Subject: Camera-guided gluing machine for buttons and clasps

Hello,

We supply garment and bag makers. Our operators still glue buttons and clasps by hand, and the glue and position vary. We want a floor-standing gantry machine that finds the parts by camera, picks up six at a time, doses glue on their seats and sets them. We expect to take about 100 machines a year.

The parts are flat-topped, up to 14 mm across and 50 g each. They must keep the angle at which they lay and land within 1 mm of their place. We need two stations side by side, for parts and for work, each with at least 250 places. Every tool must reach 780 x 380 mm. Please aim for 2,000 parts an hour, and at least 40 cc of glue per filling.

The machine may take up 1.8 m of width, 2.0 m of depth and 2.2 m of height, moving parts included, and weigh 1,000 kg. We re-arrange our lines, so two people must be able to roll it and level it on an uneven floor.

Each place has 220 V single phase, with 2.2 kW at most, and shop air at 0.4 to 0.6 MPa. It is indoors, with dust and glue drips.

The operator changes trays from the front, and other staff walk behind the line. Nobody may be hurt by the moving axes; use ISO 13855 for safety distances. After a stop or a power cut nothing may fall on the work.

Regards,
Production engineering

## Design

**What the trays and the camera ask of the axes**

I start with the trays. Parts of 14 mm lie in pockets of 14.5 mm at 23 mm pitch. Eighteen by sixteen gives 288 places on a tray of 430 x 400 mm, and each row of eighteen is three picks of six. If the pickups also stand at 23 mm pitch, one stroke lifts six parts.

The syringe sits 41 mm right of the last pickup, so needle and first pickup are 156 mm apart. X must cover the trays plus that spread: I take 1,030 mm. The reach common to all tools is then 1,030 - 156 = 874 mm. Y gets 430 mm, of which 426 mm is common, as the needle stands 4 mm behind the cups. Z gets 100 mm. I set 500 mm/s on X and Y, and 300 mm/s on Z.

The camera must see both trays from above. A bridge on front and rear rails would put a rail between operator and trays. A fixed cantilever with a carriage along it would have to park at the end of X for every picture. I choose a ram: the Y blocks stand on the X carriage, the rails lie under the arm, and the whole arm draws back through a window. Trays and view are then free. The price is an arm that sweeps behind the cabinet, which I come back to.

**Holding a ram at full reach**

I estimate 21 kg for the arm, 5 kg for the head and 11 kg for the carriage. Fully out, the arm's weight acts about 0.23 m ahead of the X unit and the head's 0.66 m: 9.81 x (21 x 0.23 + 5 x 0.66) = 80 N m. Over X rails 130 mm apart, plus the dead weight, that is about 400 N on each front block. Size 20 blocks are rated at over 17 kN dynamic, so they carry it easily. Size 15 serves Y: about 350 N on each front block, against over 11 kN.

The arm beam is milled from 6061-T6, 124 mm wide and 725 mm long, with a 22 mm floor, 10 mm over the screw, and sides 40 mm high. With about 12 kg at the nose and 520 mm of overhang it sags 118 x 520³ / (3 x 69,000 x 188,000) = 0.4 mm, before the steel rails help. This varies with reach, so working heights are taught.

X turns a 20 x 20 ball screw at 500 / 20 = 25 rev/s, or 1,500 rpm. With 1,080 mm free between nut and tail bearing and a core of about 17 mm, it whirls near 2,700 rpm. A 10 mm lead would need 3,000 rpm, so the long lead stays. The 750 W servo gives 0.85 x 2π x 2.39 / 0.020 = 638 N. The slides weigh 37 kg, and screw and rotor act like some 28 kg more, so X brakes at about 10 m/s² and stops in 13 mm. The buffers begin 20 mm past the travel.

Y has a 400 W servo and a 16 x 16 screw: 424 N for 26 kg. An in-line motor would stand at least its own 100 mm behind the end plate, so it lies on the beam and drives by a belt. Z has 200 W and a 12 x 10 screw: 342 N against 49 N of head weight. That lead runs back under load, so the Z motor has a brake.

**Six pickups and one needle**

Each pickup is a 10 mm bore cylinder with 30 mm stroke, guided by a size 9 rail. The slider is milled aluminium. In its foot a stainless stem yields 4 mm against a spring. The spring's rate is about 0.27 N/mm and it is fitted 4 mm short, so a part feels 1 to 2 N until the stem bottoms, against the cylinder's 26 N. Stem and brass bush are hexagons with 0.05 mm of play across the flats, so a part can turn about 0.7 degrees either way.

A 12 mm cup at 50 kPa of vacuum holds 95 mm² x 0.05 = 4.8 N, against 0.5 N of weight.

For glue I weigh a pressure tank with a hose against a syringe on the head. A 55 cc barrel holds 394 mm² x 114 mm = 45 cc under its piston, and leaves no hose to clean. Its own cylinder lowers it. Raised, the needle is 34 mm above lowered cups; lowered, it is 26 mm below raised ones. Between shots an ejector draws a slight vacuum against drips.

Twenty-one tubes go to the head. I put the fourteen valves and the ejectors inside the arm, so only three air lines, a multicore and the motor, encoder, brake and earth leads pass through the two drag chains.

**A welded base that need not be accurate**

At 100 machines a year, tooling for castings or mouldings won't pay. The frame is 80 x 5 mm S235 tube, sawn and welded, with four 65 x 4 mm bearers. The moving 37 kg bends one bearer over its 900 mm span by 363 x 900³ / (48 x 210,000 x 574,000) = 0.05 mm.

A weldment this size will not be flat. The 15 mm bed plate therefore stands on sixteen jack screws with a nominal 1 mm gap, and is levelled before it is screwed down. Hole patterns that span several welded tubes are drilled in jigs after welding. The X rails lie against shoulders in two milled aluminium beams, doweled to the bed. One milled block holds the X thrust bearings and the motor pilot, which keeps them on one axis.

Skins are 2 mm DC01 steel, laser cut, bent and powder coated. The deck, where glue drips, is 1.5 mm stainless 304 with a lift-out drip tray. Trays are routed acrylic, located by notches over chamfered stops.

The canopy carries a 12 megapixel camera with an 8 mm lens. From about 0.8 m it sees some 1.4 m, or 0.34 mm per pixel, across both trays.

**The sweep behind the cabinet**

At its buffer the ram and its chain stand 516 mm behind the cabinet, with up to 1,272 N behind them. A fixed hood would have to enclose all that and would overhang the rear panel, through which the electrics are reached. I hang a safety laser scanner behind the rear skirt instead, with its plane at 85 mm. With 0.15 s to stop, the distance is 1,600 x 0.15 + (1,200 - 0.4 x 85) + 100 = 1,506 mm; I set 1,550 mm beyond the sweep.

Scanner and stop buttons act on one safety relay. The drives brake and the valves drop at once, so the tools rise; 0.3 s later the contactor opens, the Z brake shuts and the cylinders' air is vented. The vacuum valves stand open without current, so the cups hold on.

**Order of building, and service**

The cabinet is welded and coated, then the bed is levelled. The X unit is built on it from above. The arm, and then the head, come from the bench as units. Chains and covers follow, then the canopy is lowered on, and the deck and switchgear plate go in. The X top cover draws out through an opening in the left upright, so the screw can be reached with the canopy in place. The rear panel opens the electrics. Two screws free the syringe barrel.

**Check against the brief**

- Reach 780 x 380 mm: met, 874 x 426 mm for every tool.
- 250 places per station: met, 288 in each tray. A plain work plate can lie on the right tray for flat work, and then covers its pockets. Its 13.5 mm pegs need the 14.5 mm pockets, so a tray of this kind stays with it.
- 2,000 parts an hour: to be tested. The longest cycle has 556 + 156 + 712 mm of X, 2.9 s at speed; with ramps, strokes, glue and a picture I expect about 8 s for six, or 2,700 an hour.
- Within 1 mm: to be tested. In a 16 mm pocket a 14 mm part would have 1 mm of play either way, which leaves nothing for camera and axes, and a gang pick carries that along. Picking singly by camera corrects it, but costs time. The seat could lie as far off in the work tray. In pockets of 14.5 mm part and seat have 2 x (14.5 - 14) / 2 = 0.5 mm of play together, and whether the other 0.5 mm is enough for the rest is to be tested. Each tray can also shift 0.3 mm either way at its stops. That would make 0.5 + 2 x 0.3 = 1.1 mm, so the camera must find both trays after every change and take this out. Each smaller size gets a pair of trays of its own, routed to order with pockets 0.5 mm wider than what they hold. The work's pockets may be no deeper than the seat: they are drawn 3 mm deep, and a lower seat gets shallower ones.
- Angle kept: 0.7 degrees either way at the stem. The brief gives no limit, so I have to ask the buyer for one; slip at the cup is to be tested.
- Part of 50 g: met, 4.8 N of hold at 50 kPa of vacuum, against 0.05 x (9.81 + 10 / 0.5) = 1.5 N when X brakes, at a friction of 0.5.
- Glue 40 cc: met, 45 cc.
- Size: met. The body is 1,560 mm wide, or 1,577 mm over its louvres, and 1,950 mm high. From buffer to buffer the head's cross bar sweeps 1,470 mm, within the body, and the depth reaches 1,816 mm.
- Mass 1,000 kg: met, about 800 kg. Three of the four 300 kg castors would carry it. Rolling by two people is to be tested.
- Levelling: met, by four M16 feet that can each be screwed out 35 mm further.
- Power: motors 1,350 W, computer 300 W and 24 V supply 240 W make 1,890 W; losses are to be measured against 2.2 kW.
- Air: met for the cylinders, which still give 26 N at 0.4 MPa, against 3 N for the syringe, the heaviest tool. The ejectors' vacuum at that pressure is to be tested.
- Dust and glue drips: the deck and its drip tray catch the glue. Dust is missed: louvres and fans have no filters in the model. They need filter mats, and the cooling through these has to be worked out.
- Nothing falls after a stop: met for the Z slide, which asks 49 x 0.010 / (2π) = 0.08 N m of its brake; such brakes hold about the motor's rated torque, here 0.64 N m. Met for parts on the cups as long as the shop's air lasts. Vacuum valves that close with the others would let the parts go, so these six are normally open, and the dump valve sits behind the air set, on the cylinders' line only. The cups then keep their 4.8 N against 0.5 N of weight. The ejectors use air all through a stop, until someone shuts the air set's slide valve, and how long the shop's air lasts in a power cut is to be tested. Parts still on the cups fall when that valve is shut, so they must be taken off first. Glue air stays on as far as its own valve, which shuts without current, and the needle keeps its slight vacuum as long as the cups keep theirs. The tools' position after venting, and whether the needle drips once its vacuum has gone, are to be tested. In a power cut the cylinders are vented at once, not 0.3 s later, so lowered tools may not rise; if raised ones sink, their cylinders need pilot-operated check valves.
- People behind: not shown yet for a straight approach. With the scanner set to detect 50 mm, 1,550 mm is enough up to 0.177 s, and my 0.15 s is an assumption; the stopping time is to be measured, and the field made longer if it is exceeded. Anyone who walks through the field stops production. Missed round the rear corners: the way to the sweep there is only 853 mm, just over an arm's length and short of 1,506 mm. A further scanner at each rear corner must watch the machine's side, with a field that brings this way up to the 1,550 mm set behind; whoever passes there then stops production too. Where these scanners can hang has to be worked out, as the feet, the mains cord and the air hose cross their plane there, and so has a safety relay that takes the outputs of three.
- People in front: missed. The work area is open and the scanner does not cover it. A cross bar of 560 mm would also stand 35 mm outside the machine's side at the right end of X; this one is 400 mm long and stays 25 mm inside, even at the buffer. The work area still needs a light curtain or an enclosure before the machine meets the brief. Its place has to be worked out: it must keep the safety distance from the head, close the open sides, and leave the keyboard and buttons in front of the trays usable.

The model that follows has neither the guard for the work area nor the scanners at the rear corners, nor filter mats. I hold back its release until people are shown to be safe in front, at the sides, behind and round the rear corners, and the mats are in.

design.py (build123d, millimetres) builds the pieces and their assembly, and ends with product, the parts list, where each made piece names the folder of its shop programs. Its other words: bodies: what moves as one, the first standing still; joins: how the copies of a body hold; joints: a tree, each at 0 in the pose drawn; stops: copies that meet at the end of a range; couples: gears, screws, belts and cables; springs: their two ends; cables: drawn only; order: each copy with the way it comes from, and how far; show: about six seconds of the product at work; yearly: how many are made in a year; spec: the ratings, loads, sizes and flows of such a product; drives: what moves each axis; tools: tool points with their payload. Part 1 of 6:

FILE: design.py
"""Camera-guided gantry machine that glues clasps and buttons: X carriage, Y ram, Z slide, six suction pickups and a glue syringe."""

import math
from collections import namedtuple
from functools import cache

from build123d import *


# ---------------------------------------------------------------- sizes

WIDTH, DEPTH, HEIGHT = 1560, 1200, 1950
SKIN, COVER = 2, 1.5  # sheet gauges; every sharp bend has an inside radius of one thickness
EDGE_BREAK = 0.3  # cut edges of sheet metal are broken before coating, by machine on the side and rear panels, rear cover and vent cover, elsewhere by hand; they are drawn square
HALF = WIDTH / 2
INNER = HALF - SKIN

# Axes
X_TRAVEL, Y_TRAVEL, Z_TRAVEL = 1030, 430, 100
X_MIDDLE, X_POSE = 20, -30  # middle of the travel, which centres the tools' common reach on the trays, and the carriage as drawn; Y and Z are drawn at home
# A limit trips TRIP past each end of the travel, and the buffer begins OVERRUN past it. At rated thrust X stops from full speed in 13, Y in 12 and Z in under 4
TRIP, OVERRUN, Z_OVERRUN = 1, 20, 5
X_ENDS = (X_MIDDLE - X_TRAVEL / 2, X_MIDDLE + X_TRAVEL / 2)
LIFT, YIELD = 30, 4  # stroke of the tool cylinders and of the sprung stems

# Cabinet
LEG_END, SKIRT_Z, CABINET_TOP = 100, 115, 825
APRON, APRON_ROOT, APRON_SLOPE, APRON_R = 100, 625, 30, 40
APRON_KNEE = APRON_ROOT + APRON * math.tan(math.radians(APRON_SLOPE))
Section = namedtuple("Section", "size wall r")
FRAME, BEARER, POST, RING = Section(80, 5, 8), Section(65, 4, 7), Section(50, 3, 5), Section(40, 3, 5)  # square tubes
FRAME_TOP = CABINET_TOP - SKIN
LEG_X = INNER - FRAME.size / 2
LEG_YS = (SKIN + FRAME.size / 2, DEPTH - SKIN - FRAME.size / 2)
LONG_RAIL, SHORT_RAIL = 2 * LEG_X - FRAME.size, LEG_YS[1] - LEG_YS[0] - FRAME.size
LOW_RAIL_Z, TOP_RAIL_Z = SKIRT_Z + FRAME.size / 2, FRAME_TOP - FRAME.size / 2
CROSS_X = 450  # cross rails
BEARER_YS, BEARER_LENGTH = (135, 450, 730, 1080), 1380
FLOOR_TOP = SKIRT_Z + FRAME.size + SKIN
FOOT_D, FOOT_THREAD = 85, 16
CASTOR_X, CASTOR_SWIVELS, CASTOR_TRAIL, CASTOR_DROP, WHEEL_D, CASTOR_THREAD = 545, (25, 45, 225, 225), 32, 74, 75, 12
PANEL_L, PANEL_H, PANEL_Z, PANEL_LAP = 1000, 486, 433, 28
LOUVRE_L, LOUVRE_W, LOUVRE_H, LOUVRE_PITCH, LOUVRE_COUNT = 116, 16, 7, (275, 33), (3, 9)
REAR_L, REAR_H, REAR_Z = 1180, 570, 470
FAN, FAN_T, FAN_HOLES, FAN_X, FAN_Y = 120, 25, 105, 380, 150
INLET_X, INLET_Z, ISOLATOR_Z, REAR_STOP_Z, PLUG_AT = -658, 300, 620, 700, (-480, 1275, 26)  # reached round the corner, from beside the ram's sweep
RECESS_X, RECESS_Z, RECESS_W, RECESS_H, RECESS_DEPTH = -540, 349, 300, 288, 80
AIR_X, AIR_Y, AIR_Z, AIR_PITCH = -562, 38, 376, 78
AIR_PORTS = [(-108, 0), (AIR_PITCH + 58, 0), (AIR_PITCH / 2, 48), (AIR_PITCH / 2, -48)]  # elbows: inlet, oiled air, dry air for the glue and for the ejectors
AIR_INLET = (AIR_X + AIR_PORTS[0][0], AIR_Z)  # in the rear skin
DUMP_AT, DUMP_W, DUMP_T, DUMP_HOLES = (-640, 600), 35, 22, (20, 25)  # dump valve on the floor
COMPUTER_X, COMPUTER_Z, COMPUTER_W, COMPUTER_H, COMPUTER_DEPTH = 415, 462, 430, 177, 420  # 4U case
SWITCHGEAR_Y, SWITCHGEAR_L, SWITCHGEAR_H, DIN_Y, DRIVE_Y = 900, 1080, 480, -120, 110
STAY_W, STAY_T, STAY_DROP = 60, 3, 86
DRIVE_XS, FILTER_X, EARTH_STUD = (40, -70, -190), 420, (-480, -170)
ARM_EARTH, TOOTHED_WASHER, EARTH_NUT = (-18, 592), 0.6, 4.7  # M5
DRIVE_DEPTH, DRIVE_PLUGS = 150, (62, 31, 0, -31, -62)  # plugs for motor, encoder, mains, control, and stop input with brake output

# Rear guard: a safety scanner hangs head down behind the skirt, and looks out under it
SCANNER, SCANNER_BODY, SCANNER_H, SCANNER_HOLES, SCANNER_BEAM = 80, 50, 95, 56, 67  # heights from its base
SCAN_Z, SCANNER_Y, SCAN_MARGIN = 85, DEPTH + 60, 1550  # the field reaches so far beyond the ram's sweep (ISO 13855)
SCANNER_Z = SCAN_Z + SCANNER_BEAM
SCANNER_PEG, SCANNER_PEG_HOLE, SCANNER_PLUG_L, SCANNER_PLUG_Z = 4, 4.3, 45, -30
SCANNER_BRACKET_W, SCANNER_BRACKET_T = 100, 5
FLOOR_WAY, FLOOR_WAY_D = (-130, 1080), 14
UNDER_RAIL_Z, DROP_Y = SKIRT_Z - 10, 1125  # cord and air hose are tied under the rear rail, and drop to the floor behind a castor, outside the field

# Deck
BED, BED_FRONT, BED_BACK, BED_HALF = 15, 70, 1115, 700  # roller-levelled plate
BED_GAP, JACK_L, JACK_ASIDE = 1, 12, 20  # the bed is levelled over the welded bearers by a jack screw beside each of its screws
BED_TOP = FRAME_TOP + BEARER.size + BED_GAP + BED
BED_HOLE, BED_HOLE_D = (370, 1010), 64  # cable way
DECK_Z = BED_TOP + COVER
OPENING_X, OPENING_TOP = 705, 1346
CONSOLE_TOE, CONSOLE_R = CABINET_TOP + COVER, 25
CONSOLE_KNEE = -APRON + DECK_Z - CONSOLE_TOE  # the consoles slope at 45 degrees
NICHE_X, NICHE_Y = 414, 66
LEAD_XS, LEAD_Z, AIR_HOLE = (102, 198), 15, 14  # ways for leads and air lines
LEAD_WAY, LEAD_WAY_Z, WAY_R = (24, 14), 18, 6  # with its grommet it passes a USB-A plug of 16 x 8
BUTTON_XS, BUTTON_Y, BUTTON_D = (-609, -548, -487, 487, 548, 609), 36, 22
TRAY_L, TRAY_W, TRAY_T, TRAY_X, TRAY_Y = 430, 400, 12, 218, 361
POCKET_D, POCKET_DEPTH, POCKET_COUNT = 14.5, 3, (18, 16)  # 0.5 wider than the parts
STOP_L, STOP_W, STOP_R, STOP_Y = 100, 20, 5, 195  # the stops stand in notches of a tray's front and rear edge, and locate it both ways
STOP_PLAY, STOP_LEAD = 0.3, 3
PLATE_L, PLATE_W, PLATE_T, PEG_H = 414, 370, 5, 13
DRIP_L, DRIP_W, DRIP_H, DRIP_AT = 124, 148, 20, (7, 637)  # its front part lies under the needle's rearmost place
DRIP_PIN_D, DRIP_PIN_L, DRIP_PIN_Y, DRIP_HOLE = 6, 8, 50, 6.6  # two pins under it drop into the deck

# Uprights and canopy
WALL_Y, FOOT_R, HEAD_R, GUSSET_W = 690, 100, 90, 30
TOE_Y = WALL_Y - FOOT_R
LEG_START = DECK_Z + FOOT_R + 15
CANOPY_Z, CEILING, ROOF_CHAMFER, CORNER_CHAMFER = 1760, 5, 42, 38
RING_BOTTOM, RING_TOP = CANOPY_Z + CEILING, HEIGHT - ROOF_CHAMFER
FASCIA_TOP, FASCIA_START, GABLE_TOP = RING_TOP - 1.5, CORNER_CHAMFER - APRON + 1.5, 1927
FASCIA_SEAM = -700  # the stainless side fascia runs round the left corner to here
POST_X = INNER - POST.size / 2
POST_YS = (WALL_Y + SKIN + POST.size / 2, DEPTH - SKIN - POST.size / 2)
SILL_L, SILL_T = POST_YS[1] - POST_YS[0] - POST.size, 8
RING_X = INNER - RING.size / 2
RING_ZS = (RING_BOTTOM + RING.size / 2, RING_TOP - RING.size / 2)
RING_FRONT, RING_BACK = -APRON + SKIN + RING.size / 2, DEPTH - SKIN - RING.size / 2
CEILING_YS = (305, WALL_Y - RING.size / 2)
SIDE_TUBE, CROSS_TUBE = RING_BACK - RING_FRONT - 4, 2 * RING_X - RING.size
ROOF_L, ROOF_W, ROOF_Y = WIDTH - 2 * ROOF_CHAMFER, DEPTH + APRON - 2 * ROOF_CHAMFER, (DEPTH - APRON) / 2
RIB_X, RIB_L = 300, ROOF_W + RING.size - 6
MONITOR_W, MONITOR_H, MONITOR_Z, MONITOR_BACK, VESA = 490, 287, 1570, 40, 100  # VESA 100
DIAL_X, KNOB_Z, GAUGE_Z = 505, 1529, 1468
VENT_L, VENT_H, VENT_Y, VENT_Z = 324, 160, 915, 1079
VENT_SLOT, VENT_PITCH, VENT_COUNT = (8, 14), (14, 22), (19, 6)
CAMERA, CAMERA_X, CAMERA_Z, LENS_Z, CAMERA_PLATE = 29, 225, 1790, 1707, 4
CAMERA_Y = CEILING_YS[0] + RING.size / 2 + CAMERA_PLATE + CAMERA / 2
RAM_WINDOW_X, RAM_WINDOW_Z = 685, 980

# Guides: rail width, height, hole pitch, screw and seat; block height, width, length and hole spacing along and across; the rail's hole and counterbore
Guide = namedtuple("Guide", "name w h pitch screw seat height width length along across hole counterbore")
X_GUIDE = Guide("linear guide HGH20CA", 20, 17.5, 60, 5, 9, 30, 44, 77.5, 36, 32, 6, 9.5)
Y_GUIDE = Guide("linear guide HGH15CA", 15, 15, 60, 4, 9.7, 28, 34, 61.4, 26, 26, 4.5, 7.5)
Z_GUIDE = Guide("linear guide MGN12H", 12, 8, 25, 3, 3.5, 13, 27, 45.4, 20, 20, 3.5, 6)
TOOL_GUIDE = Guide("linear guide MGN9C", 9, 6.5, 20, 3, 3, 10, 20, 28.9, 10, 15, 3.5, 6)
X_RAIL, Y_RAIL, Z_RAIL, TOOL_RAIL = 1340, 700, 245, 75
RAIL_EDGE, Z_RAIL_EDGE = 3, 1.5  # milled shoulders that the rails are pushed against

# Ball screws: z runs from the thread's shoulder toward the driven end. Bearings are bore, outside, width
BallScrew = namedtuple("BallScrew", "name d lead length bearing tail journal stub nut flange flats nut_length circle screw")
X_BALL = BallScrew("ball screw SFE2020 C7, ends machined", 20, 20, 1180, (15, 32, 9), (15, 32, 9), 12, 22, 39, 62, 41, 55, 50, 5)
Y_BALL = BallScrew("ball screw SFE1616 C7, ends machined", 16, 16, 730, (12, 28, 8), (10, 26, 8), 10, 18, 32, 53, 34, 48, 42, 4)
Z_BALL = BallScrew("ball screw SFS1210 C7, end machined", 12, 10, 170, (10, 26, 8), None, 8, 18, 24, 40, 30, 48.5, 32, 4)
NUT_FLANGE, NUT_HOLE_ANGLE, LOCK_NUT, LOCK_THREAD, CAP, SPIGOT, FLAT = 10, 30, 8, 10, 4, 1.2, 1
CAP_GAP = 0.2  # under a thrust cap's flange, so that its spigot clamps the outer rings
KEYS = {8: (2, 0.8), 10: (3, 1.2), 12: (4, 1.5), 14: (5, 2), 19: (6, 2.5)}  # DIN 6885: width, and height above the shaft
Servo = namedtuple("Servo", "name size pilot circle shaft stub length screw")
X_SERVO = Servo("AC servo motor 80 mm, 220 V 750 W, 2.39 N m, 17-bit encoder", 80, 70, 90, 19, 35, 124, 6)
Y_SERVO = Servo("AC servo motor 60 mm, 220 V 400 W, 1.27 N m, 17-bit encoder", 60, 50, 70, 14, 30, 100, 5)
Z_SERVO = Servo("AC servo motor 60 mm, 220 V 200 W, 0.64 N m, 17-bit encoder, 24 V brake", 60, 50, 70, 14, 30, 105, 5)
X_TAIL_SEAT, TAIL_FLOAT = 12, 1  # the tail bearings have room both ways; a screw that is 20 degrees warm grows 0.3 toward its tail
SERVO_FLANGE, MOTOR_SEAT, X_MOTOR_SEAT, SERVO_PLUGS, BRAKE_PLUG = 8, 9, 89, (-10, 10), -14
LOCK_FLATS = {10: 17, 12: 19, 15: 22}
BELT_PITCH, BELT_W, PULLEY_TEETH, PULLEY_W, Y_CENTRES, Z_CENTRES = 5, 15, 24, 18, 75, 55  # HTD 5M
TAKE_UP = 2.5  # each belt motor slides so far either way, to fit and tension its belt
PULLEY_FLANGE, HUB_D, HUB_L = 43, 28, 8
PULLEY_R = PULLEY_TEETH * BELT_PITCH / math.tau - 0.57
BUFFER_D, BUFFER_TIP, BUFFER_L, X_BUFFER_Y = 20, 16, 25, 40  # two at each end: a runaway of X at peak thrust squeezes them by 12, and the ball nut has 15 of room
Z_PAD_L, Z_PAD_W, Z_PAD_T = 28, 14, 8
SENSOR_D, SENSOR_L, SENSOR_GAP = 8, 50, 1  # M8 x 1; the gap is set by its thread and nut

# X unit and carriage: from the bed's top, under the middle of the screw
X_UNIT_Y, X_SCREW_Z, X_SHOULDER = 860, 47, -500
BEAM_Y, BEAM_W, BEAM_H = 65, 40, 62  # up to the rail's seat
BEAM_TOP, BEAM_SCREW_XS = BEAM_H + RAIL_EDGE, (150, 390, 630)
CARRIAGE_L, CARRIAGE_W, PLATE = 244, 220, 15
SADDLE_Z, SADDLE_W = BEAM_H + X_GUIDE.height, 206
RISER_W, RISER_H = 12, 32
RISER_Y = (SADDLE_W - RISER_W) / 2
CARRIAGE_Z = SADDLE_Z + PLATE + RISER_H
CARRIAGE_TOP = CARRIAGE_Z + PLATE
BLOCK_SPREAD = 70
BRIDGE_X = (X_TRAVEL + CARRIAGE_L) / 2 + OVERRUN + BUFFER_L
BRIDGE_T = 20  # the bridges carry the buffers and are the end stops of X
BEAM_L = 2 * (BRIDGE_X + BRIDGE_T)
BEAM_DOWEL_X, DOWEL_D, PIN_D = 540, 8, 6
# Of two dowels, the second stands in a slot that points at the first: its play across, and by dowel its room along and its depth
SLOT_PLAY, SLOT_ROOM, SLOT_DEPTH, PIN_RELIEF = 0.03, {DOWEL_D: 2, PIN_D: 1}, {DOWEL_D: 14, PIN_D: 9}, 7.5
X_BLOCK_W, X_BLOCK_TOP, X_TAIL_TOP, X_TAIL_L, X_BLOCK_GRIP, X_BLOCK_SCREWS = 80, 41, 30, 20, 58, 60
COUPLING_ROOM, COUPLING_SCREWS = 46, (9, 41)
X_COVER_L, X_COVER_Y, X_COVER_H, X_LID_W, X_LID_Z = 1450, 115, 130, 176, 132
X_LID_T, X_LID_RIM = 3, 20
X_NUT_X, X_HOUSING_L, X_HOUSING_W = 85, 40, 82
X_SENSOR_XS, X_SENSOR_Z = (X_ENDS[0] + X_NUT_X - X_HOUSING_L - TRIP, -420, X_ENDS[1] + X_NUT_X + TRIP), 38  # limit, home, limit
PAD_W, PAD_L, PAD_H = 38, 205, 20
Y_HOUSING_L, Y_HOUSING_W, Y_HOUSING_TOP = 36, 50, 21

# Ram: from the middle of the beam's lower front edge
ARM_Y, ARM_Z = 700, BED_TOP + CARRIAGE_TOP + PAD_H + Y_GUIDE.height
ARM_L, ARM_W, ARM_H = 2 * (OVERRUN + BUFFER_L) + PAD_L + Y_TRAVEL, 124, 40
PAD_Y = ARM_Y + OVERRUN + BUFFER_L + PAD_L / 2 - X_UNIT_Y
ARM_FLOOR, ARM_LIP, GROOVE_W, GROOVE_H = 22, 8, 56, 12
Y_RAIL_X, Y_SCREW_Z, END_PLATE, LIP = 45, -13, 20, 3
Y_TAIL_SEAT = Y_BALL.length + Y_BALL.tail[2] - ARM_L - LIP
Y_NUT_START = X_UNIT_Y - ARM_Y
Y_SENSOR_YS, Y_SENSOR_X = (Y_NUT_START - Y_HOUSING_L / 2 - TRIP, Y_NUT_START + Y_TRAVEL + Y_HOUSING_L / 2 + TRIP), 16  # limits; Y homes on the front one
Z_BASE_W, Z_BASE_T, Z_BOTTOM, Z_TOP = 124, 15, -60, 185
Z_SCREW_Y, Z_RAIL_X, Z_BLOCK_ZS = 30, 35, (-25, 50)
Z_NUT_Z, Z_BRACKET_T, Z_NUT_SEAT, Z_NECK = 143, 18, 12, 30
Z_WINDOW = (Z_NUT_Z - Z_BRACKET_T - Z_TRAVEL - Z_OVERRUN - Z_PAD_T, Z_NUT_Z + Z_OVERRUN + Z_PAD_T)
Z_SENSOR_X, Z_HOME_Z, Z_LIMIT_Z = 50, 170, Z_BOTTOM + Z_RAIL - Z_TRAVEL - TRIP  # limits; Z homes on the upper one
SLIDE_W, SLIDE_T = 110, 10
SLIDE_BACK = -Z_BASE_T - Z_GUIDE.height
ARM_COVER_Z, ARM_COVER_TOP, ARM_COVER_END, ARM_COVER_DROP, ARM_COVER_R, ARM_FLANGE = 26, 155, 868, -40, 25, 16
ARM_COVER_X = ARM_W / 2 + COVER
HOOD_FRONT, HOOD_BACK, HOOD_CHIN, HOOD_TOP, HOOD_BEVEL = -43, 130, 63, 216, 14
HOOD_SCREWS = [(y, z) for y in (66, 122) for z in (66, 140)]
GLAND_Y, GLAND_ZS, GLAND_D = 148, (116, 82), 20
TUBE_LOOPS = ((-175, GLAND_ZS[0], 165, 18), (134, GLAND_ZS[0], 215, 10), (120, GLAND_ZS[1], 195, 12))  # x, gland, rear and bottom; at the buffers of X they stay 8 inside the hood's opening
EJECTOR_Y, MANIFOLD_Y, VALVE_PITCH, VALVES, VALVE_PORTS, PORT_SPREAD = 250, 385, 10.5, 14, 12, 28
EJECTORS, MANIFOLD_L, GLUE_PORT_X = 7, VALVES * VALVE_PITCH + 16, 20
BOARD_L, BOARD_W, BOARD_T, BOARD_HOLES, BOARD_X, BOARD_Y, STANDOFF = 84, 48, 1.6, (76, 40), 26, 525, 8
BOARD_PLUGS, SENSOR_PLUGS = {"valves": (-30, 0), "inputs": (7, 0), "onward": (19, 0)}, [(30, y) for y in (-17, -5.7, 5.7, 17)]

# Drag chains
CHAIN_W, CHAIN_H, CHAIN_PITCH = 40, 22, 25
TRAY_SHEET, CHAIN_TRAY_XS, CHAIN_TRAY_YS = 5, (-150, -72), (50, 240)
TROUGH_L, TROUGH_W, TROUGH_H, TROUGH_Y = 380, 50, 13, 180  # with the ram drawn in, the last 155 of the lower run stand on the links' own stops
CHAIN_TRAY_Z, X_CHAIN_Y, X_CHAIN_END, X_CHAIN_ANCHOR = 110, 150, -150, 300
Y_CHAIN_X, Y_CHAIN_ANCHOR, Y_CHAIN_END, Y_CHAIN_RUN, Y_CHAIN_R = -107, 270, 500, 375, 110
X_CHAIN_RUN = 35 + (X_POSE - X_ENDS[0] + OVERRUN) / 2  # 35 of the upper run are left at the buffer
X_CHAIN_BED, Y_CHAIN_BED = X_CHAIN_ANCHOR - X_POSE - X_CHAIN_END + X_CHAIN_RUN + 45, ARM_Y + Y_CHAIN_END + Y_CHAIN_RUN - X_UNIT_Y - Y_CHAIN_ANCHOR + 65
CHAIN_BOX_Y, CHAIN_BOX_L, CHAIN_BOX_H, CHAIN_BOX_W = 480, 90, 44, 68
X_CHAIN_R = CHAIN_TRAY_Z / 2
TROUGH_Z = CHAIN_TRAY_Z - TRAY_SHEET
Y_CHAIN_TOP = BED_TOP + TROUGH_Z + CHAIN_H / 2 + 2 * Y_CHAIN_R - ARM_Z
OVERALL_DEPTH = APRON + ARM_Y + Y_CHAIN_END + Y_CHAIN_RUN + Y_CHAIN_R + CHAIN_H / 2
ARM_WAY, ARM_WAY_AT = (54, 28), (CHAIN_BOX_Y - 12, Y_CHAIN_TOP - 8)  # cable way in the left cover

# Head: from the lower front edge of its plate
BAR, BAR_L, BAR_ZS = 25, 400, (15, 85)  # at the buffers of X the cross bar stays inside the machine's sides
HEAD_LEFT, HEAD_RIGHT, HEAD_H, HEAD_T = -117, 68, 98, 12
PICKUPS, TOOL_PITCH, FIRST_PICKUP = 6, 23, -104
PICKUP_XS = [FIRST_PICKUP + k * TOOL_PITCH for k in range(PICKUPS)]
TOOL_RAIL_Z, TOOL_BLOCK_Z = 47.5, 62
SLIDER_W, SLIDER_WEB, FOOT_Z, FOOT_TOP, LUG_Z, LUG_TOP = 22, 7.5, 17, 32, 78, 86
CYLINDER_Y, CYLINDER_L, SHELF_T, STEM_Y = -37, 46 + LIFT, 8, -53
SLIDER_TOE, LUG_Y, SLIDER_R = STEM_Y - 11, CYLINDER_Y - 7, 4.5
NOSE_POCKET, CYLINDER_W, CYLINDER_PORTS = 3.5, 12, (6, CYLINDER_L - 5)  # room for the nose nut; the M5 ports look to the rear
TABLE_W, TABLE_Z, TABLE_TOP, TABLE_PORT_Y = 22, 16, 70 + LIFT, -10  # body of the syringe's slide cylinder
TABLE_PORTS = (TABLE_Z + 8, TABLE_TOP - 8)
PORT_DEPTH, ELBOW_Z, ELBOW_L, ELBOW_SWIVELS = 3.5, 7.5, 17.5, (25, 0)  # speed controllers; the lower one is turned so that its tube passes the upper
FILTER_D, FILTER_L, UNION_D, UNION_L, THROTTLE_L = 14, 46, 12, 36, 52
STEM_D, STEM_BORE, STEM_THREAD, STEM_END, COLLAR_Z, COLLAR_TOP, BUSH_THREAD, BUSH_TOP, CUP_Z = 7, 3, 6, -12, -8, 3, 12, 38, -17
STEM_TAIL, BARB_D, BARB_L = 7.5, 6.4, 2
STEM_FLATS, SLEEVE_D = STEM_D - 0.05, 8.2  # the shank is a hexagon in a broached bush, so that a picked part keeps its angle
FITTING_L, NIPPLE_D, COLLAR_D, BUSH_HEAD, BUSH_FLATS = 34, 5, 11, 15, 13
SPRING_D, SPRING_WIRE, SPRING_FREE = 10, 0.6, 18
SYRINGE_X, SYRINGE_Y, SYRINGE_D, SYRINGE_Z, SYRINGE_TOP, NEEDLE_Z = 52, -49, 25.4, 5, 163, -13  # 55 cc barrel, Luer lock
SYRINGE_BORE, PISTON_Z, CANNULA = 22.4, 125, 6.35  # quarter-inch needle; raised, it is 34 above the lowered cups, and the work plate 18 above the pockets' floors
HOLDER_W, HOLDER_BACK, HOLDER_Z, HOLDER_TOP = 34, -28, -3, 57

# Metric threads and screws
PITCH = {3: 0.5, 4: 0.7, 5: 0.8, 6: 1, 8: 1.25, 10: 1.5, 12: 1.75, 16: 2}
CLEARANCE = {3: 3.4, 4: 4.5, 5: 5.5, 6: 6.6, 8: 9, 10: 11}
COARSE_CLEARANCE, COARSE_HOLES = {4: 4.8, 5: 5.8}, ("Deck",)  # ISO 273 coarse, in sheets whose screws stand far apart
COUNTERBORE = {3: 6.5, 4: 8, 5: 10, 6: 11, 8: 15}
CAP_HEAD = {3: (5.5, 2.5), 4: (7, 3), 5: (8.5, 4), 6: (10, 5), 8: (13, 6)}  # ISO 4762: head, key
BUTTON_KEY = {3: 2, 4: 2.5, 5: 3, 6: 4, 8: 5, 10: 6}  # ISO 7380 and ISO 10642
WASHERS = {"Washer": (5.3, 10, 1), "Nylon washer": (4.3, 9, 0.8)}  # ISO 7089: bore, outside, thickness
STIFF_NUTS = {4: (7, 5), 5: (8, 6.2)}  # ISO 10511: flats, height
RIVET_NUT, RIVET_BULGE = {3: 5, 4: 6, 5: 7, 6: 9, 8: 11, 12: 16}, 1.5  # shanks of knurled steel rivet nuts with flush heads
LEAD_IN = 0.5

# Walls that are too thin for a thread take rivet nuts
THIN_WALLS = {piece: wall for wall, pieces in (
    (COVER, "Left arm cover, Right arm cover"), (SKIN, "Floor, Side skin, Rear skin, Switchgear plate, Console bracket, Left upright"),
    (RING.wall, "Side tube, Front tube, Ceiling tube"), (POST.wall, "Post"), (BEARER.wall, "Bearer"), (FRAME.wall, "Cross rail, Hood rail"),
) for piece in pieces.split(", ")}

# ---------------------------------------------------------------- datums

RIGHT, LEFT, BACK, FRONT, UP, DOWN = (1, 0, 0), (-1, 0, 0), (0, 1, 0), (0, -1, 0), (0, 0, 1), (0, 0, -1)
SIDES = (-1, 1)
CUT = Mode.SUBTRACT
STANDING = (Align.CENTER, Align.CENTER, Align.MIN)


def plan(z=0):
    return Plane.XY.offset(z)


def side(x=0):
    return Plane.YZ.offset(x)


def front(y=0):
    return Plane.XZ.offset(-y)


def aim(origin, z, x=None):
    """A place with its z axis, and if given its x axis, along these ways."""
    return Plane(origin, x or (BACK if abs(z[0]) > 0.9 else RIGHT), z).location


def corners(a, b):
    return [(s * a / 2, t * b / 2) for s in SIDES for t in SIDES]


def row(pitch, count):
    return [pitch * (k - (count - 1) / 2) for k in range(count)]


def rail_holes(guide, length):
    return row(guide.pitch, int(length // guide.pitch) + 1)


def bolt_square(circle):
    return corners(circle / math.sqrt(2), circle / math.sqrt(2))


def nut_holes(ball):
    return corners(ball.circle * math.cos(math.radians(NUT_HOLE_ANGLE)), ball.circle * math.sin(math.radians(NUT_HOLE_ANGLE)))


def pair_width(ball):
    return 2 * ball.bearing[2]


def stub_start(ball):
    return pair_width(ball) + LOCK_THREAD


MACHINE = Location()
SWITCHGEAR = aim((0, SWITCHGEAR_Y, FLOOR_TOP + SWITCHGEAR_H / 2), BACK, LEFT)
REAR_PANEL = aim((0, DEPTH, REAR_Z), BACK, LEFT)
AIR_SET = Pos(AIR_X, AIR_Y, AIR_Z)
COMPUTER = Pos(COMPUTER_X, 0, COMPUTER_Z)
CONSOLE = aim((0, -APRON, CONSOLE_TOE), (0, -1, 1))
CONSOLE_X = (NICHE_X + OPENING_X) / 2
X_UNIT = Pos(0, X_UNIT_Y, BED_TOP)
X_GUIDES, CARRIAGE = X_UNIT * Pos(X_MIDDLE, 0, 0), X_UNIT * Pos(X_POSE, 0, 0)
ARM = Pos(X_POSE, ARM_Y, ARM_Z)
HEAD = ARM * Pos(0, SLIDE_BACK - SLIDE_T - BAR - HEAD_T, Z_BOTTOM)
SYRINGE = HEAD * Pos(SYRINGE_X, SYRINGE_Y, 0)
X_SCREW = X_UNIT * aim((X_SHOULDER, 0, X_SCREW_Z), LEFT, FRONT)
Y_SCREW = ARM * aim((0, ARM_L + LIP, Y_SCREW_Z), BACK, RIGHT)
Z_SCREW = ARM * aim((0, Z_SCREW_Y, Z_TOP - END_PLATE + LIP), UP, LEFT)
X_TAIL, Y_TAIL = X_SCREW * Pos(0, 0, -X_BALL.length - X_BALL.tail[2]), Y_SCREW * Pos(0, 0, -Y_BALL.length - Y_BALL.tail[2])
X_MOTOR = X_SCREW * aim((0, 0, X_MOTOR_SEAT), DOWN, LEFT)
Y_MOTOR = Y_SCREW * Pos(0, -Y_CENTRES, MOTOR_SEAT)
Z_MOTOR = Z_SCREW * Pos(0, -Z_CENTRES, MOTOR_SEAT)
X_NUT = CARRIAGE * aim((X_NUT_X, 0, X_SCREW_Z), RIGHT, BACK)
Y_NUT = aim((X_POSE, X_UNIT_Y + Y_HOUSING_L / 2, ARM_Z + Y_SCREW_Z), BACK, LEFT)
Z_NUT = ARM * Pos(0, Z_SCREW_Y, Z_NUT_Z)
Y_NUT_HEIGHT = ARM_Z + Y_SCREW_Z - BED_TOP - CARRIAGE_TOP
BELT_Z = stub_start(Y_BALL)
X_CHAIN_FIXED = X_UNIT * aim((X_CHAIN_ANCHOR, X_CHAIN_Y, CHAIN_H / 2), UP, LEFT)
X_CHAIN_MOVING = CARRIAGE * aim((X_CHAIN_END, X_CHAIN_Y, CHAIN_TRAY_Z + CHAIN_H / 2), UP, LEFT)
Y_CHAIN_FIXED = CARRIAGE * aim((Y_CHAIN_X, Y_CHAIN_ANCHOR, TROUGH_Z + CHAIN_H / 2), UP, BACK)
Y_CHAIN_MOVING = ARM * aim((Y_CHAIN_X, Y_CHAIN_END, Y_CHAIN_TOP), UP, BACK)
EARTH_STUDS = {  # body, the bare spot that the nuts stand on, and the wall's thickness
    "Switchgear plate": ("frame", SWITCHGEAR * Pos(*EARTH_STUD), SKIN), "Rear skin": ("frame", aim((INLET_X + 30, DEPTH - SKIN, 480), FRONT), SKIN),
    "Rear panel": ("frame", REAR_PANEL * aim((500, -150, 0), DOWN), COVER), "Canopy back": ("frame", aim((600, DEPTH - SKIN, sum(RING_ZS) / 2), FRONT), SKIN),
    "Bed": ("frame", Pos(BED_HOLE[0] + 80, BED_HOLE[1], BED_TOP), BED), "Arm beam": ("arm", ARM * Pos(*ARM_EARTH, ARM_FLOOR), ARM_FLOOR - GROOVE_H),
}
THROTTLE = ARM * Pos(ARM_COVER_X + COVER, -26, 140)
GLANDS = [ARM * aim((s * ARM_COVER_X, GLAND_Y, z), (s, 0, 0)) for s, z in ((-1, GLAND_ZS[0]), (1, GLAND_ZS[0]), (1, GLAND_ZS[1]))]
INLETS = [aim((x, DEPTH, z), BACK) for x, z in ((INLET_X, INLET_Z), AIR_INLET)]
BUTTONS = [Pos(x, BUTTON_Y, DECK_Z) for x in BUTTON_XS]
REAR_STOP = aim((INLET_X, DEPTH, REAR_STOP_Z), BACK)
DUMP_VALVE = Pos(*DUMP_AT, FLOOR_TOP)
SCANNER_BASE, SCANNER_PEGS = Pos(0, SCANNER_Y, SCANNER_Z), [(s * SCANNER_HOLES / 2, 10) for s in SIDES]  # the pegs let it in one way round only
BOARDS = [ARM * aim((s * BOARD_X, BOARD_Y, ARM_FLOOR + STANDOFF), UP, BACK) for s in SIDES]
CASTORS = [Pos(SIDES[k % 2] * CASTOR_X, LEG_YS[k // 2], SKIRT_Z) * Rot(0, 0, swivel) for k, swivel in enumerate(CASTOR_SWIVELS)]
AXLES = [castor * aim((CASTOR_TRAIL, 0, -CASTOR_DROP), BACK) for castor in CASTORS]
LEGS = [Pos(s * LEG_X, y, 0) for y in LEG_YS for s in SIDES]
WORK_PLATE = Pos(TRAY_X, TRAY_Y, DECK_Z + TRAY_T - POCKET_DEPTH + PEG_H)
CARRIAGE_PINS, ARM_PINS = corners(186, 2 * RISER_Y), [(s * 55, 6.5) for s in SIDES]
ARM_END_SCREWS = [(s * x, z) for s in SIDES for x, z in ((35, 7), (47, 15))]
PEGS = corners(*(TOOL_PITCH * (n - 1) for n in POCKET_COUNT))
DRIP_PINS = [(DRIP_AT[0], DRIP_AT[1] + s * DRIP_PIN_Y) for s in SIDES]
X_TAIL_MIDDLE = X_TAIL_SEAT - X_TAIL_L / 2
X_BLOCK_PINS, X_TAIL_PINS = [(0, 10), (0, X_MOTOR_SEAT - 14)], [(s * 14, X_TAIL_MIDDLE) for s in SIDES]  # across and along the screw
BED_PINS = [(X_MIDDLE + x, X_UNIT_Y + y) for x, y in corners(2 * BEAM_DOWEL_X, 2 * BEAM_Y)]
BED_PINS += [(datum.position.X - along, X_UNIT_Y - across) for datum, pins in ((X_SCREW, X_BLOCK_PINS), (X_TAIL, X_TAIL_PINS)) for across, along in pins]
X_SENSORS = [X_UNIT * aim((x, X_HOUSING_W / 2 + SENSOR_GAP, X_SENSOR_Z), BACK) for x in X_SENSOR_XS]
Y_SENSORS = [ARM * Pos(Y_SENSOR_X, y, Y_SCREW_Z + Y_HOUSING_TOP + SENSOR_GAP) for y in Y_SENSOR_YS]
Z_SENSORS = [(Z_SENSOR_X, Z_HOME_Z), (-Z_SENSOR_X, Z_LIMIT_Z)]
TOOLS = [HEAD * Pos(x, 0, 0) for x in PICKUP_XS]
# Rod side and head side of each pickup cylinder, then of the syringe's
CONTROLLERS = [tool * aim((0, CYLINDER_Y + CYLINDER_W / 2, HEAD_H + SHELF_T + z), BACK, UP) * Rot(0, 0, swivel) for tool in TOOLS for z, swivel in zip(CYLINDER_PORTS, ELBOW_SWIVELS)]
CONTROLLERS += [HEAD * aim((SYRINGE_X + TABLE_W / 2, TABLE_PORT_Y, z), RIGHT, UP) * Rot(0, 0, swivel) for z, swivel in zip(TABLE_PORTS, ELBOW_SWIVELS)]
# Filters and the glue line's union hang in their tubes; z points to the tool
CUP_FILTERS = [HEAD * aim((x, y + dy, 198 + dz), way) for x, y, way in ((-126, -55, RIGHT), (14, -64, LEFT)) for dy, dz in ((8, -5), (0, 9), (-8, -5))]
GLUE_FILTER, GLUE_UNION = ARM * aim((105, 122, 45), FRONT), ARM * aim((121, -65, 175), FRONT)
PICKUP_BODIES = [f"pickup {k + 1}" for k in range(PICKUPS)]
STEM_BODIES = [f"stem {k + 1}" for k in range(PICKUPS)]


def on(body, *places):
    return [(body, place) for place in places]


def fixed(*places):
    return on("frame", *places)


def per_tool(bodies, place):
    return [(body, tool * place) for body, tool in zip(bodies, TOOLS)]


def both_sides(inner, t, y=0, z=0):
    """A flat side piece, t thick from x = 0, on the left and on the right."""
    return [Pos(-inner - t, y, z), Pos(inner, y, z)]


# Where every copy stands, and the body that carries it
AT = {
    "Leg": fixed(*[leg * Pos(0, 0, (SKIRT_Z + FRAME_TOP) / 2) * Rot(0, 90, 0) for leg in LEGS]),
    "Foot plate": fixed(*[leg * Pos(0, 0, LEG_END) for leg in LEGS]),
    "Castor rail": fixed(*[Pos(0, y, LOW_RAIL_Z) for y in LEG_YS]),
    "Long rail": fixed(*[Pos(0, y, TOP_RAIL_Z) for y in LEG_YS]),
    "Short rail": fixed(*[aim((s * LEG_X, DEPTH / 2, LOW_RAIL_Z), UP, BACK) for s in SIDES]),
    "Cross rail": fixed(*[aim((s * CROSS_X, DEPTH / 2, z), way, BACK) for z, way in ((LOW_RAIL_Z, UP), (TOP_RAIL_Z, DOWN)) for s in SIDES]),
    "Hood rail": fixed(*[aim((s * LEG_X, DEPTH / 2, TOP_RAIL_Z), UP, BACK) for s in SIDES]),
    "Bearer": fixed(*[Pos(0, y, FRAME_TOP + BEARER.size / 2) for y in BEARER_YS]),
    "Floor": fixed(Pos(0, DEPTH / 2, FLOOR_TOP - SKIN)),
    "Front skin": fixed(MACHINE),
    "Side skin": fixed(*both_sides(INNER, SKIN)),
    "Rear skin": fixed(Pos(0, DEPTH, 0)),
    "Air recess": fixed(aim((RECESS_X, RECESS_DEPTH + SKIN, RECESS_Z), BACK, LEFT)),
    "Computer bracket": fixed(*[aim((COMPUTER_X + s * (COMPUTER_W / 2 + play), 250, FLOOR_TOP), UP, (-s, 0, 0)) for s, play in zip(SIDES, (1.5, 0))]),
    "Console bracket": fixed(*[Pos(s * CONSOLE_X, -APRON, CABINET_TOP) for s in SIDES]),
    "Side panel": fixed(*[aim((s * HALF, DEPTH / 2, PANEL_Z), (s, 0, 0), (0, s, 0)) for s in SIDES]),
    "Rear panel": fixed(REAR_PANEL),
    "Levelling foot": fixed(*LEGS),
    "Foot pad": fixed(*LEGS),
    "Foot nut": fixed(*[leg * aim((0, 0, LEG_END), DOWN) for leg in LEGS]),
    "Castor fork": fixed(*CASTORS),
    "Castor wheel": [(f"castor {k + 1}", axle) for k, axle in enumerate(AXLES)],
    "Air grommet": fixed(*[aim((AIR_X + x, RECESS_DEPTH, AIR_Z + z), BACK) for x, z in AIR_PORTS]),
    "Air set": fixed(AIR_SET),
    "Air bowl": fixed(AIR_SET, AIR_SET * Pos(AIR_PITCH, 0, 0)),
    "Air gauge dial": fixed(AIR_SET * aim((0, -62, 0), FRONT)),
    "Air slide valve": fixed(AIR_SET * aim((-30, 0, 0), LEFT)),
    "Dump valve": fixed(DUMP_VALVE),
    "Computer": fixed(COMPUTER),
    "Computer window": fixed(COMPUTER),
    "Computer lock": fixed(COMPUTER * aim((-85, -28, -55), FRONT)),
    "Switchgear plate": fixed(SWITCHGEAR),
    "Switchgear stay": fixed(*[Pos(s * CROSS_X, SWITCHGEAR_Y, FRAME_TOP - FRAME.size) for s in SIDES]),
    "DIN rail": fixed(SWITCHGEAR * Pos(0, DIN_Y)),
    "X drive": fixed(SWITCHGEAR * Pos(DRIVE_XS[0], DRIVE_Y)),
    "Y drive": fixed(SWITCHGEAR * Pos(DRIVE_XS[1], DRIVE_Y)),
    "Z drive": fixed(SWITCHGEAR * Pos(DRIVE_XS[2], DRIVE_Y)),
    "Mains filter": fixed(SWITCHGEAR * Pos(FILTER_X, DRIVE_Y)),
    "Toothed washer": [(body, stud * Pos(0, 0, z)) for body, stud, _ in EARTH_STUDS.values() for z in (0, TOOTHED_WASHER + EARTH_NUT)],
    "Earth stud nut": [(body, stud * Pos(0, 0, z + TOOTHED_WASHER)) for body, stud, _ in EARTH_STUDS.values() for z in (0, TOOTHED_WASHER + EARTH_NUT)],
    "Isolator": fixed(aim((INLET_X, DEPTH, ISOLATOR_Z), BACK, LEFT)),
    "Scanner bracket": fixed(SCANNER_BASE),
    "Safety scanner": fixed(SCANNER_BASE),
    "Floor grommet": fixed(Pos(*FLOOR_WAY, FLOOR_TOP - SKIN)),
    "Fan": fixed(*[REAR_PANEL * Pos(s * FAN_X, FAN_Y) for s in SIDES]),
    "Bed": fixed(Pos(0, 0, BED_TOP - BED)),
    "Deck": fixed(Pos(0, 0, DECK_Z)),
    "Keyboard shelf": fixed(Pos(0, NICHE_Y, CABINET_TOP)),
    "Edge cap": fixed(*both_sides(OPENING_X, HALF - COVER - OPENING_X, 0, DECK_Z)),
    "Edge cheek": fixed(*both_sides(HALF - COVER, COVER, 0, DECK_Z)),
    "Stop body": fixed(BUTTONS[0], REAR_STOP),
    "Button body": fixed(*BUTTONS[1:]),
    "Button nut": fixed(*[button * aim((0, 0, -COVER), DOWN) for button in BUTTONS], REAR_STOP * aim((0, 0, -SKIN), DOWN)),
    "Stop cap": fixed(BUTTONS[0], REAR_STOP),
    "Green cap": fixed(BUTTONS[1], BUTTONS[3]),
    "Red cap": fixed(BUTTONS[2], BUTTONS[5]),
    "Amber cap": fixed(BUTTONS[4]),
    "Tray": fixed(*[Pos(s * TRAY_X, TRAY_Y, DECK_Z) for s in SIDES]),
    "Tray stop": fixed(*[Pos(x, TRAY_Y + y, DECK_Z) for x, y in corners(2 * TRAY_X, 2 * STOP_Y)]),
    "Work plate": fixed(WORK_PLATE),
    "Plate peg": fixed(*[WORK_PLATE * Pos(x, y) for x, y in PEGS]),
    "Drip tray": fixed(aim((*DRIP_AT, DECK_Z), DOWN)),
    "Drip tray pin": fixed(*[aim((x, y, DECK_Z), DOWN) for x, y in DRIP_PINS]),
    "Lead grommet": fixed(*[aim((x, NICHE_Y, CABINET_TOP + LEAD_WAY_Z), UP, FRONT) for x in LEAD_XS]),
    "Keyboard": fixed(Pos(-80, -4, CONSOLE_TOE)),
    "Mouse": fixed(Pos(198, -2, CONSOLE_TOE)),
    "Post": fixed(*[Pos(s * POST_X, y, (FRAME_TOP + RING_BOTTOM) / 2) * Rot(0, 90, 0) for y in POST_YS for s in SIDES]),
    "Sill": fixed(*[aim((s * POST_X, sum(POST_YS) / 2, FRAME_TOP + SILL_T / 2), UP, (0, s, 0)) for s in SIDES]),
    "Side tube": fixed(*[aim((s * RING_X, (RING_FRONT + RING_BACK + RING.size) / 2, z), (s, 0, 0), BACK) for z in RING_ZS for s in SIDES]),
    "Front tube": fixed(Pos(0, RING_FRONT, RING_ZS[0]), Pos(0, RING_FRONT, RING_ZS[1]) * Rot(0, 180, 0)),
    "Ceiling tube": fixed(*[Pos(0, y, RING_ZS[0]) for y in CEILING_YS]),
    "Cross tube": fixed(*[Pos(0, RING_BACK, z) for z in RING_ZS], Pos(0, CEILING_YS[1], RING_ZS[1])),
    "Strut": fixed(*[Pos(s * (RING_X - RING.size), y, sum(RING_ZS) / 2) * Rot(0, 90, 0) for y in (RING_FRONT + RING.size, CEILING_YS[1] - RING.size, RING_BACK - RING.size) for s in SIDES]),
    "Roof rib": fixed(*[aim((s * RIB_X, ROOF_Y, RING_TOP + RING.size / 2), UP, BACK) for s in SIDES]),
    "Left upright": fixed(Pos(-HALF, 0, 0)),
    "Right upright": fixed(Pos(INNER, 0, 0)),
    "Monitor wall": fixed(Pos(0, WALL_Y, 0)),
    "Foot strip": fixed(*both_sides(OPENING_X + SKIN, INNER - OPENING_X - SKIN, WALL_Y, DECK_Z)),
    "Inner cheek": fixed(*both_sides(OPENING_X, SKIN, WALL_Y, DECK_Z)),
    "Gusset strip": fixed(*both_sides(HALF - GUSSET_W + SKIN, GUSSET_W - 2 * SKIN, WALL_Y, CANOPY_Z)),
    "Gusset cheek": fixed(*both_sides(HALF - GUSSET_W, SKIN, WALL_Y, CANOPY_Z)),
    "Canopy back": fixed(Pos(0, DEPTH, RING_BOTTOM)),
    "Roof": fixed(Pos(0, ROOF_Y, HEIGHT)),
    "Front fascia": fixed(Pos(0, 0, CANOPY_Z)),
    "Side fascia": fixed(Pos(0, 0, CANOPY_Z)),
    "Ceiling": fixed(Pos(0, 0, CANOPY_Z)),
    "Rear cover": fixed(Pos(0, DEPTH - SKIN + COVER, 0)),
    "Vent cover": fixed(aim((-HALF, VENT_Y, VENT_Z), LEFT, FRONT)),
    "Monitor bracket": fixed(Pos(0, WALL_Y, MONITOR_Z)),
    "Monitor": fixed(Pos(0, WALL_Y, MONITOR_Z)),
    "Camera plate": fixed(Pos(CAMERA_X, CAMERA_Y - CAMERA / 2, RING_BOTTOM + 8)),
    "Camera": fixed(Pos(CAMERA_X, CAMERA_Y, CAMERA_Z)),
    "Lens": fixed(Pos(CAMERA_X, CAMERA_Y, CAMERA_Z)),
    "Light bar": fixed(*[Pos(0, y - RING.size / 2, RING_ZS[0]) for y in CEILING_YS]),
    "Glue regulator": fixed(aim((DIAL_X, WALL_Y, KNOB_Z), FRONT)),
    "Regulator nut": fixed(aim((DIAL_X, WALL_Y, KNOB_Z), FRONT)),
    "Pressure switch": fixed(aim((DIAL_X, WALL_Y, GAUGE_Z), FRONT)),
    "X beam": fixed(*[X_GUIDES * Pos(0, s * BEAM_Y, BEAM_TOP / 2) for s in SIDES]),
    "Beam dowel": fixed(*[Pos(x, y, BED_TOP - 10) for x, y in BED_PINS]),
    "X rail": fixed(*[X_GUIDES * Pos(0, s * BEAM_Y, BEAM_H) for s in SIDES]),
    "X block": on("carriage", *[CARRIAGE * Pos(x, y, BEAM_H) for x, y in corners(2 * BLOCK_SPREAD, 2 * BEAM_Y)]),
    "X bridge": fixed(*[X_GUIDES * aim((s * BRIDGE_X, 0, BEAM_TOP), (s, 0, 0), (0, s, 0)) for s in SIDES]),
    "X bearing block": fixed(X_SCREW),
    "X tail block": fixed(X_TAIL),
    "X bearing cap": fixed(X_SCREW * aim((0, 0, 0), DOWN), X_TAIL * Pos(0, 0, X_TAIL_SEAT - SPIGOT)),
    "X motor": fixed(X_MOTOR),
    "X rotor": on("X screw", X_MOTOR),
    "X screw": on("X screw", X_SCREW),
    "X nut": on("carriage", X_NUT),
    "X nut housing": on("carriage", X_NUT),
    "Coupling": on("X screw", X_SCREW * Pos(0, 0, stub_start(X_BALL))),
    "X tail outer ring": fixed(X_TAIL),
    "X tail inner ring": on("X screw", X_TAIL),

    "X side cover": fixed(*[X_UNIT * aim((0, s * X_COVER_Y, 0), UP, (-s, 0, 0)) for s in SIDES]),
    "X top cover": fixed(X_UNIT * Pos(0, 0, X_LID_Z)),
    "Saddle": on("carriage", CARRIAGE * Pos(0, 0, SADDLE_Z)),
    "Riser": on("carriage", *[CARRIAGE * Pos(0, s * RISER_Y, SADDLE_Z + PLATE) for s in SIDES]),
    "Carriage plate": on("carriage", CARRIAGE * Pos(0, 0, CARRIAGE_Z)),
    "Carriage dowel": on("carriage", *[CARRIAGE * Pos(x, y, SADDLE_Z + 4) for x, y in CARRIAGE_PINS]),
    "Arm dowel": on("arm", *[ARM * aim((x, y - 10, z), BACK) for y in (0, ARM_L) for x, z in ARM_PINS]),
    "Block pad": on("carriage", *[CARRIAGE * Pos(s * Y_RAIL_X, PAD_Y, CARRIAGE_TOP) for s in SIDES]),
    "Y block": on("carriage", *[aim((X_POSE + x, X_UNIT_Y + y, ARM_Z), DOWN, BACK) for x, y in corners(2 * Y_RAIL_X, 2 * BLOCK_SPREAD)]),
    "Y nut": on("carriage", Y_NUT),
    "Y nut housing": on("carriage", Y_NUT),
    "Buffer": fixed(*[X_GUIDES * aim((x, y, SADDLE_Z + PLATE / 2), (-x, 0, 0), BACK) for x, y in corners(2 * BRIDGE_X, 2 * X_BUFFER_Y)])
    + on("carriage", *[CARRIAGE * aim((x, y + PAD_Y, CARRIAGE_TOP + PAD_H / 2), (0, y, 0)) for x, y in corners(2 * Y_RAIL_X, PAD_L)]),
    "Z buffer": on("arm", *[ARM * aim((0, -Z_BASE_T / 2, z), way) for z, way in zip(Z_WINDOW, (UP, DOWN))]),
    "Sensor": fixed(*X_SENSORS) + on("arm", *Y_SENSORS, *[ARM * aim((x, SLIDE_BACK + SENSOR_GAP, z), BACK) for x, z in Z_SENSORS]),
    "Sensor nut": fixed(*[X_UNIT * aim((x, BEAM_Y + BEAM_W / 2, X_SENSOR_Z), BACK) for x in X_SENSOR_XS])
    + on("arm", *[ARM * Pos(Y_SENSOR_X, y, ARM_FLOOR) for y in Y_SENSOR_YS], *[ARM * aim((x, 0, z), BACK) for x, z in Z_SENSORS]),
    "Chain tray": on("carriage", CARRIAGE),
    "Chain trough": on("carriage", CARRIAGE * Pos(Y_CHAIN_X, TROUGH_Y, TROUGH_Z)),
    "X chain fixed run": fixed(X_CHAIN_FIXED),
    "X chain loop": on("carriage", X_CHAIN_MOVING),
    "Y chain fixed run": on("carriage", Y_CHAIN_FIXED),
    "Y chain loop": on("arm", Y_CHAIN_MOVING),
    "Arm beam": on("arm", ARM),
    "Y rail": on("arm", *[ARM * aim((s * Y_RAIL_X, ARM_L / 2, 0), DOWN, BACK) for s in SIDES]),
    "Arm end plate": on("arm", Y_SCREW),
    "Y bearing cap": on("arm", Y_SCREW * Pos(0, 0, pair_width(Y_BALL))),
    "Y motor": on("arm", Y_MOTOR),
    "Y rotor": on("Y rotor", Y_MOTOR),
    "Y screw": on("Y screw", Y_SCREW),
    "Y pulley": on("Y screw", Y_SCREW * Pos(0, 0, BELT_Z)),
    "Y belt": on("arm", Y_SCREW * Pos(0, 0, BELT_Z)),
    "Y tail outer ring": on("arm", Y_TAIL),
    "Y tail inner ring": on("Y screw", Y_TAIL),
    "Motor pulley": on("Y rotor", Y_SCREW * Pos(0, -Y_CENTRES, BELT_Z)) + on("Z rotor", Z_SCREW * Pos(0, -Z_CENTRES, BELT_Z)),
    "Z base": on("arm", ARM),
    "Z top plate": on("arm", Z_SCREW),
    "Z bearing cap": on("arm", Z_SCREW * Pos(0, 0, pair_width(Z_BALL)), Y_TAIL * Pos(0, 0, Y_TAIL_SEAT - SPIGOT)),  # the same cap shuts the Y tail bearing in
    "Z motor": on("arm", Z_MOTOR),
    "Z rotor": on("Z rotor", Z_MOTOR),
    "Z screw": on("Z screw", Z_SCREW),
    "Z pulley": on("Z screw", Z_SCREW * Pos(0, 0, BELT_Z)),
    "Z belt": on("arm", Z_SCREW * Pos(0, 0, BELT_Z)),
    "Z block": on("arm", *[ARM * aim((s * Z_RAIL_X, SLIDE_BACK, z), BACK, UP) for s in SIDES for z in Z_BLOCK_ZS]),
    "Ejector bank": on("arm", ARM * Pos(0, EJECTOR_Y, ARM_FLOOR)),
    "Valve manifold": on("arm", ARM * Pos(0, MANIFOLD_Y, ARM_FLOOR)),
    "Valve board": on("arm", *BOARDS),
    "Standoff": on("arm", *[board * Pos(x, y, -STANDOFF) for board in BOARDS for x, y in corners(*BOARD_HOLES)]),
    "Left arm cover": on("arm", ARM * Pos(-ARM_COVER_X, 0, 0)),
    "Right arm cover": on("arm", ARM * Pos(ARM_COVER_X, 0, 0)),
    "Arm lid": on("arm", ARM),
    "Chain box": on("arm", ARM * aim((-ARM_COVER_X - CHAIN_BOX_W, CHAIN_BOX_Y, Y_CHAIN_TOP + CHAIN_H / 2 + COVER - CHAIN_BOX_H / 2), LEFT, FRONT)),
    "Z hood": on("arm", ARM),
    "Z hood cheek": on("arm", *[ARM * place for place in both_sides(ARM_COVER_X, COVER)]),
    "Throttle": on("arm", THROTTLE),
    "Line filter": on("head", *CUP_FILTERS) + on("arm", GLUE_FILTER),
    "Tube union": on("syringe", GLUE_UNION),
    "Gland": on("arm", *GLANDS),
    "Mains gland": fixed(INLETS[0]),
    "Air gland": fixed(INLETS[1]),
    "Mains plug": fixed(aim(PLUG_AT, RIGHT)),
    "Bed grommet": fixed(Pos(*BED_HOLE, BED_TOP - BED)),
    "Arm grommet": on("arm", ARM * Pos(-ARM_COVER_X, *ARM_WAY_AT)),
    "Gland nut": on("arm", *[gland * aim((0, 0, -COVER), DOWN) for gland in GLANDS]) + fixed(*[inlet * aim((0, 0, -SKIN), DOWN) for inlet in INLETS]),
    "Z nut": on("head", Z_NUT),
    "Z nut bracket": on("head", Z_NUT),
    "Z slide": on("head", ARM * Pos(0, SLIDE_BACK, Z_BOTTOM)),
    "Z rail": on("head", *[ARM * aim((s * Z_RAIL_X, SLIDE_BACK, Z_BOTTOM + Z_RAIL / 2), BACK, UP) for s in SIDES]),
    "Head spacer": on("head", HEAD * Pos(0, HEAD_T + BAR / 2, BAR_ZS[0])),
    "Cross bar": on("head", HEAD * Pos(0, HEAD_T + BAR / 2, BAR_ZS[1])),
    "Head plate": on("head", HEAD),
    "Cylinder shelf": on("head", HEAD * Pos(0, 0, HEAD_H)),
    "Pickup rail": per_tool(["head"] * PICKUPS, aim((0, 0, TOOL_RAIL_Z), FRONT, UP)),
    "Pen cylinder": per_tool(["head"] * PICKUPS, Pos(0, CYLINDER_Y, HEAD_H + SHELF_T)),
    "Pen cylinder rod": per_tool(PICKUP_BODIES, Pos(0, CYLINDER_Y, HEAD_H + SHELF_T)),
    "Speed controller": on("head", *CONTROLLERS),
    "Cylinder nut": per_tool(["head"] * PICKUPS, aim((0, CYLINDER_Y, HEAD_H + NOSE_POCKET), DOWN)),
    "Rod nut": per_tool(PICKUP_BODIES, Pos(0, CYLINDER_Y, LUG_TOP)),
    "Pickup block": per_tool(PICKUP_BODIES, aim((0, 0, TOOL_BLOCK_Z), FRONT, UP)),
    "Pickup slider": per_tool(PICKUP_BODIES, Location()),
    "Stem bush": per_tool(PICKUP_BODIES, Pos(0, STEM_Y, FOOT_Z)),
    "Stem spring": per_tool(PICKUP_BODIES, Pos(0, STEM_Y, COLLAR_TOP)),
    "Suction stem": per_tool(STEM_BODIES, Pos(0, STEM_Y, 0)),
    "Stem fitting": per_tool(STEM_BODIES, Pos(0, STEM_Y, BUSH_TOP)),
    "Suction cup": per_tool(STEM_BODIES, Pos(0, STEM_Y, CUP_Z)),
    "Syringe cylinder": on("head", HEAD * Pos(SYRINGE_X, 0, 0)),
    "Syringe table": on("syringe", HEAD * Pos(SYRINGE_X, 0, 0)),
    "Syringe holder": on("syringe", SYRINGE),
    "Syringe": on("syringe", SYRINGE),
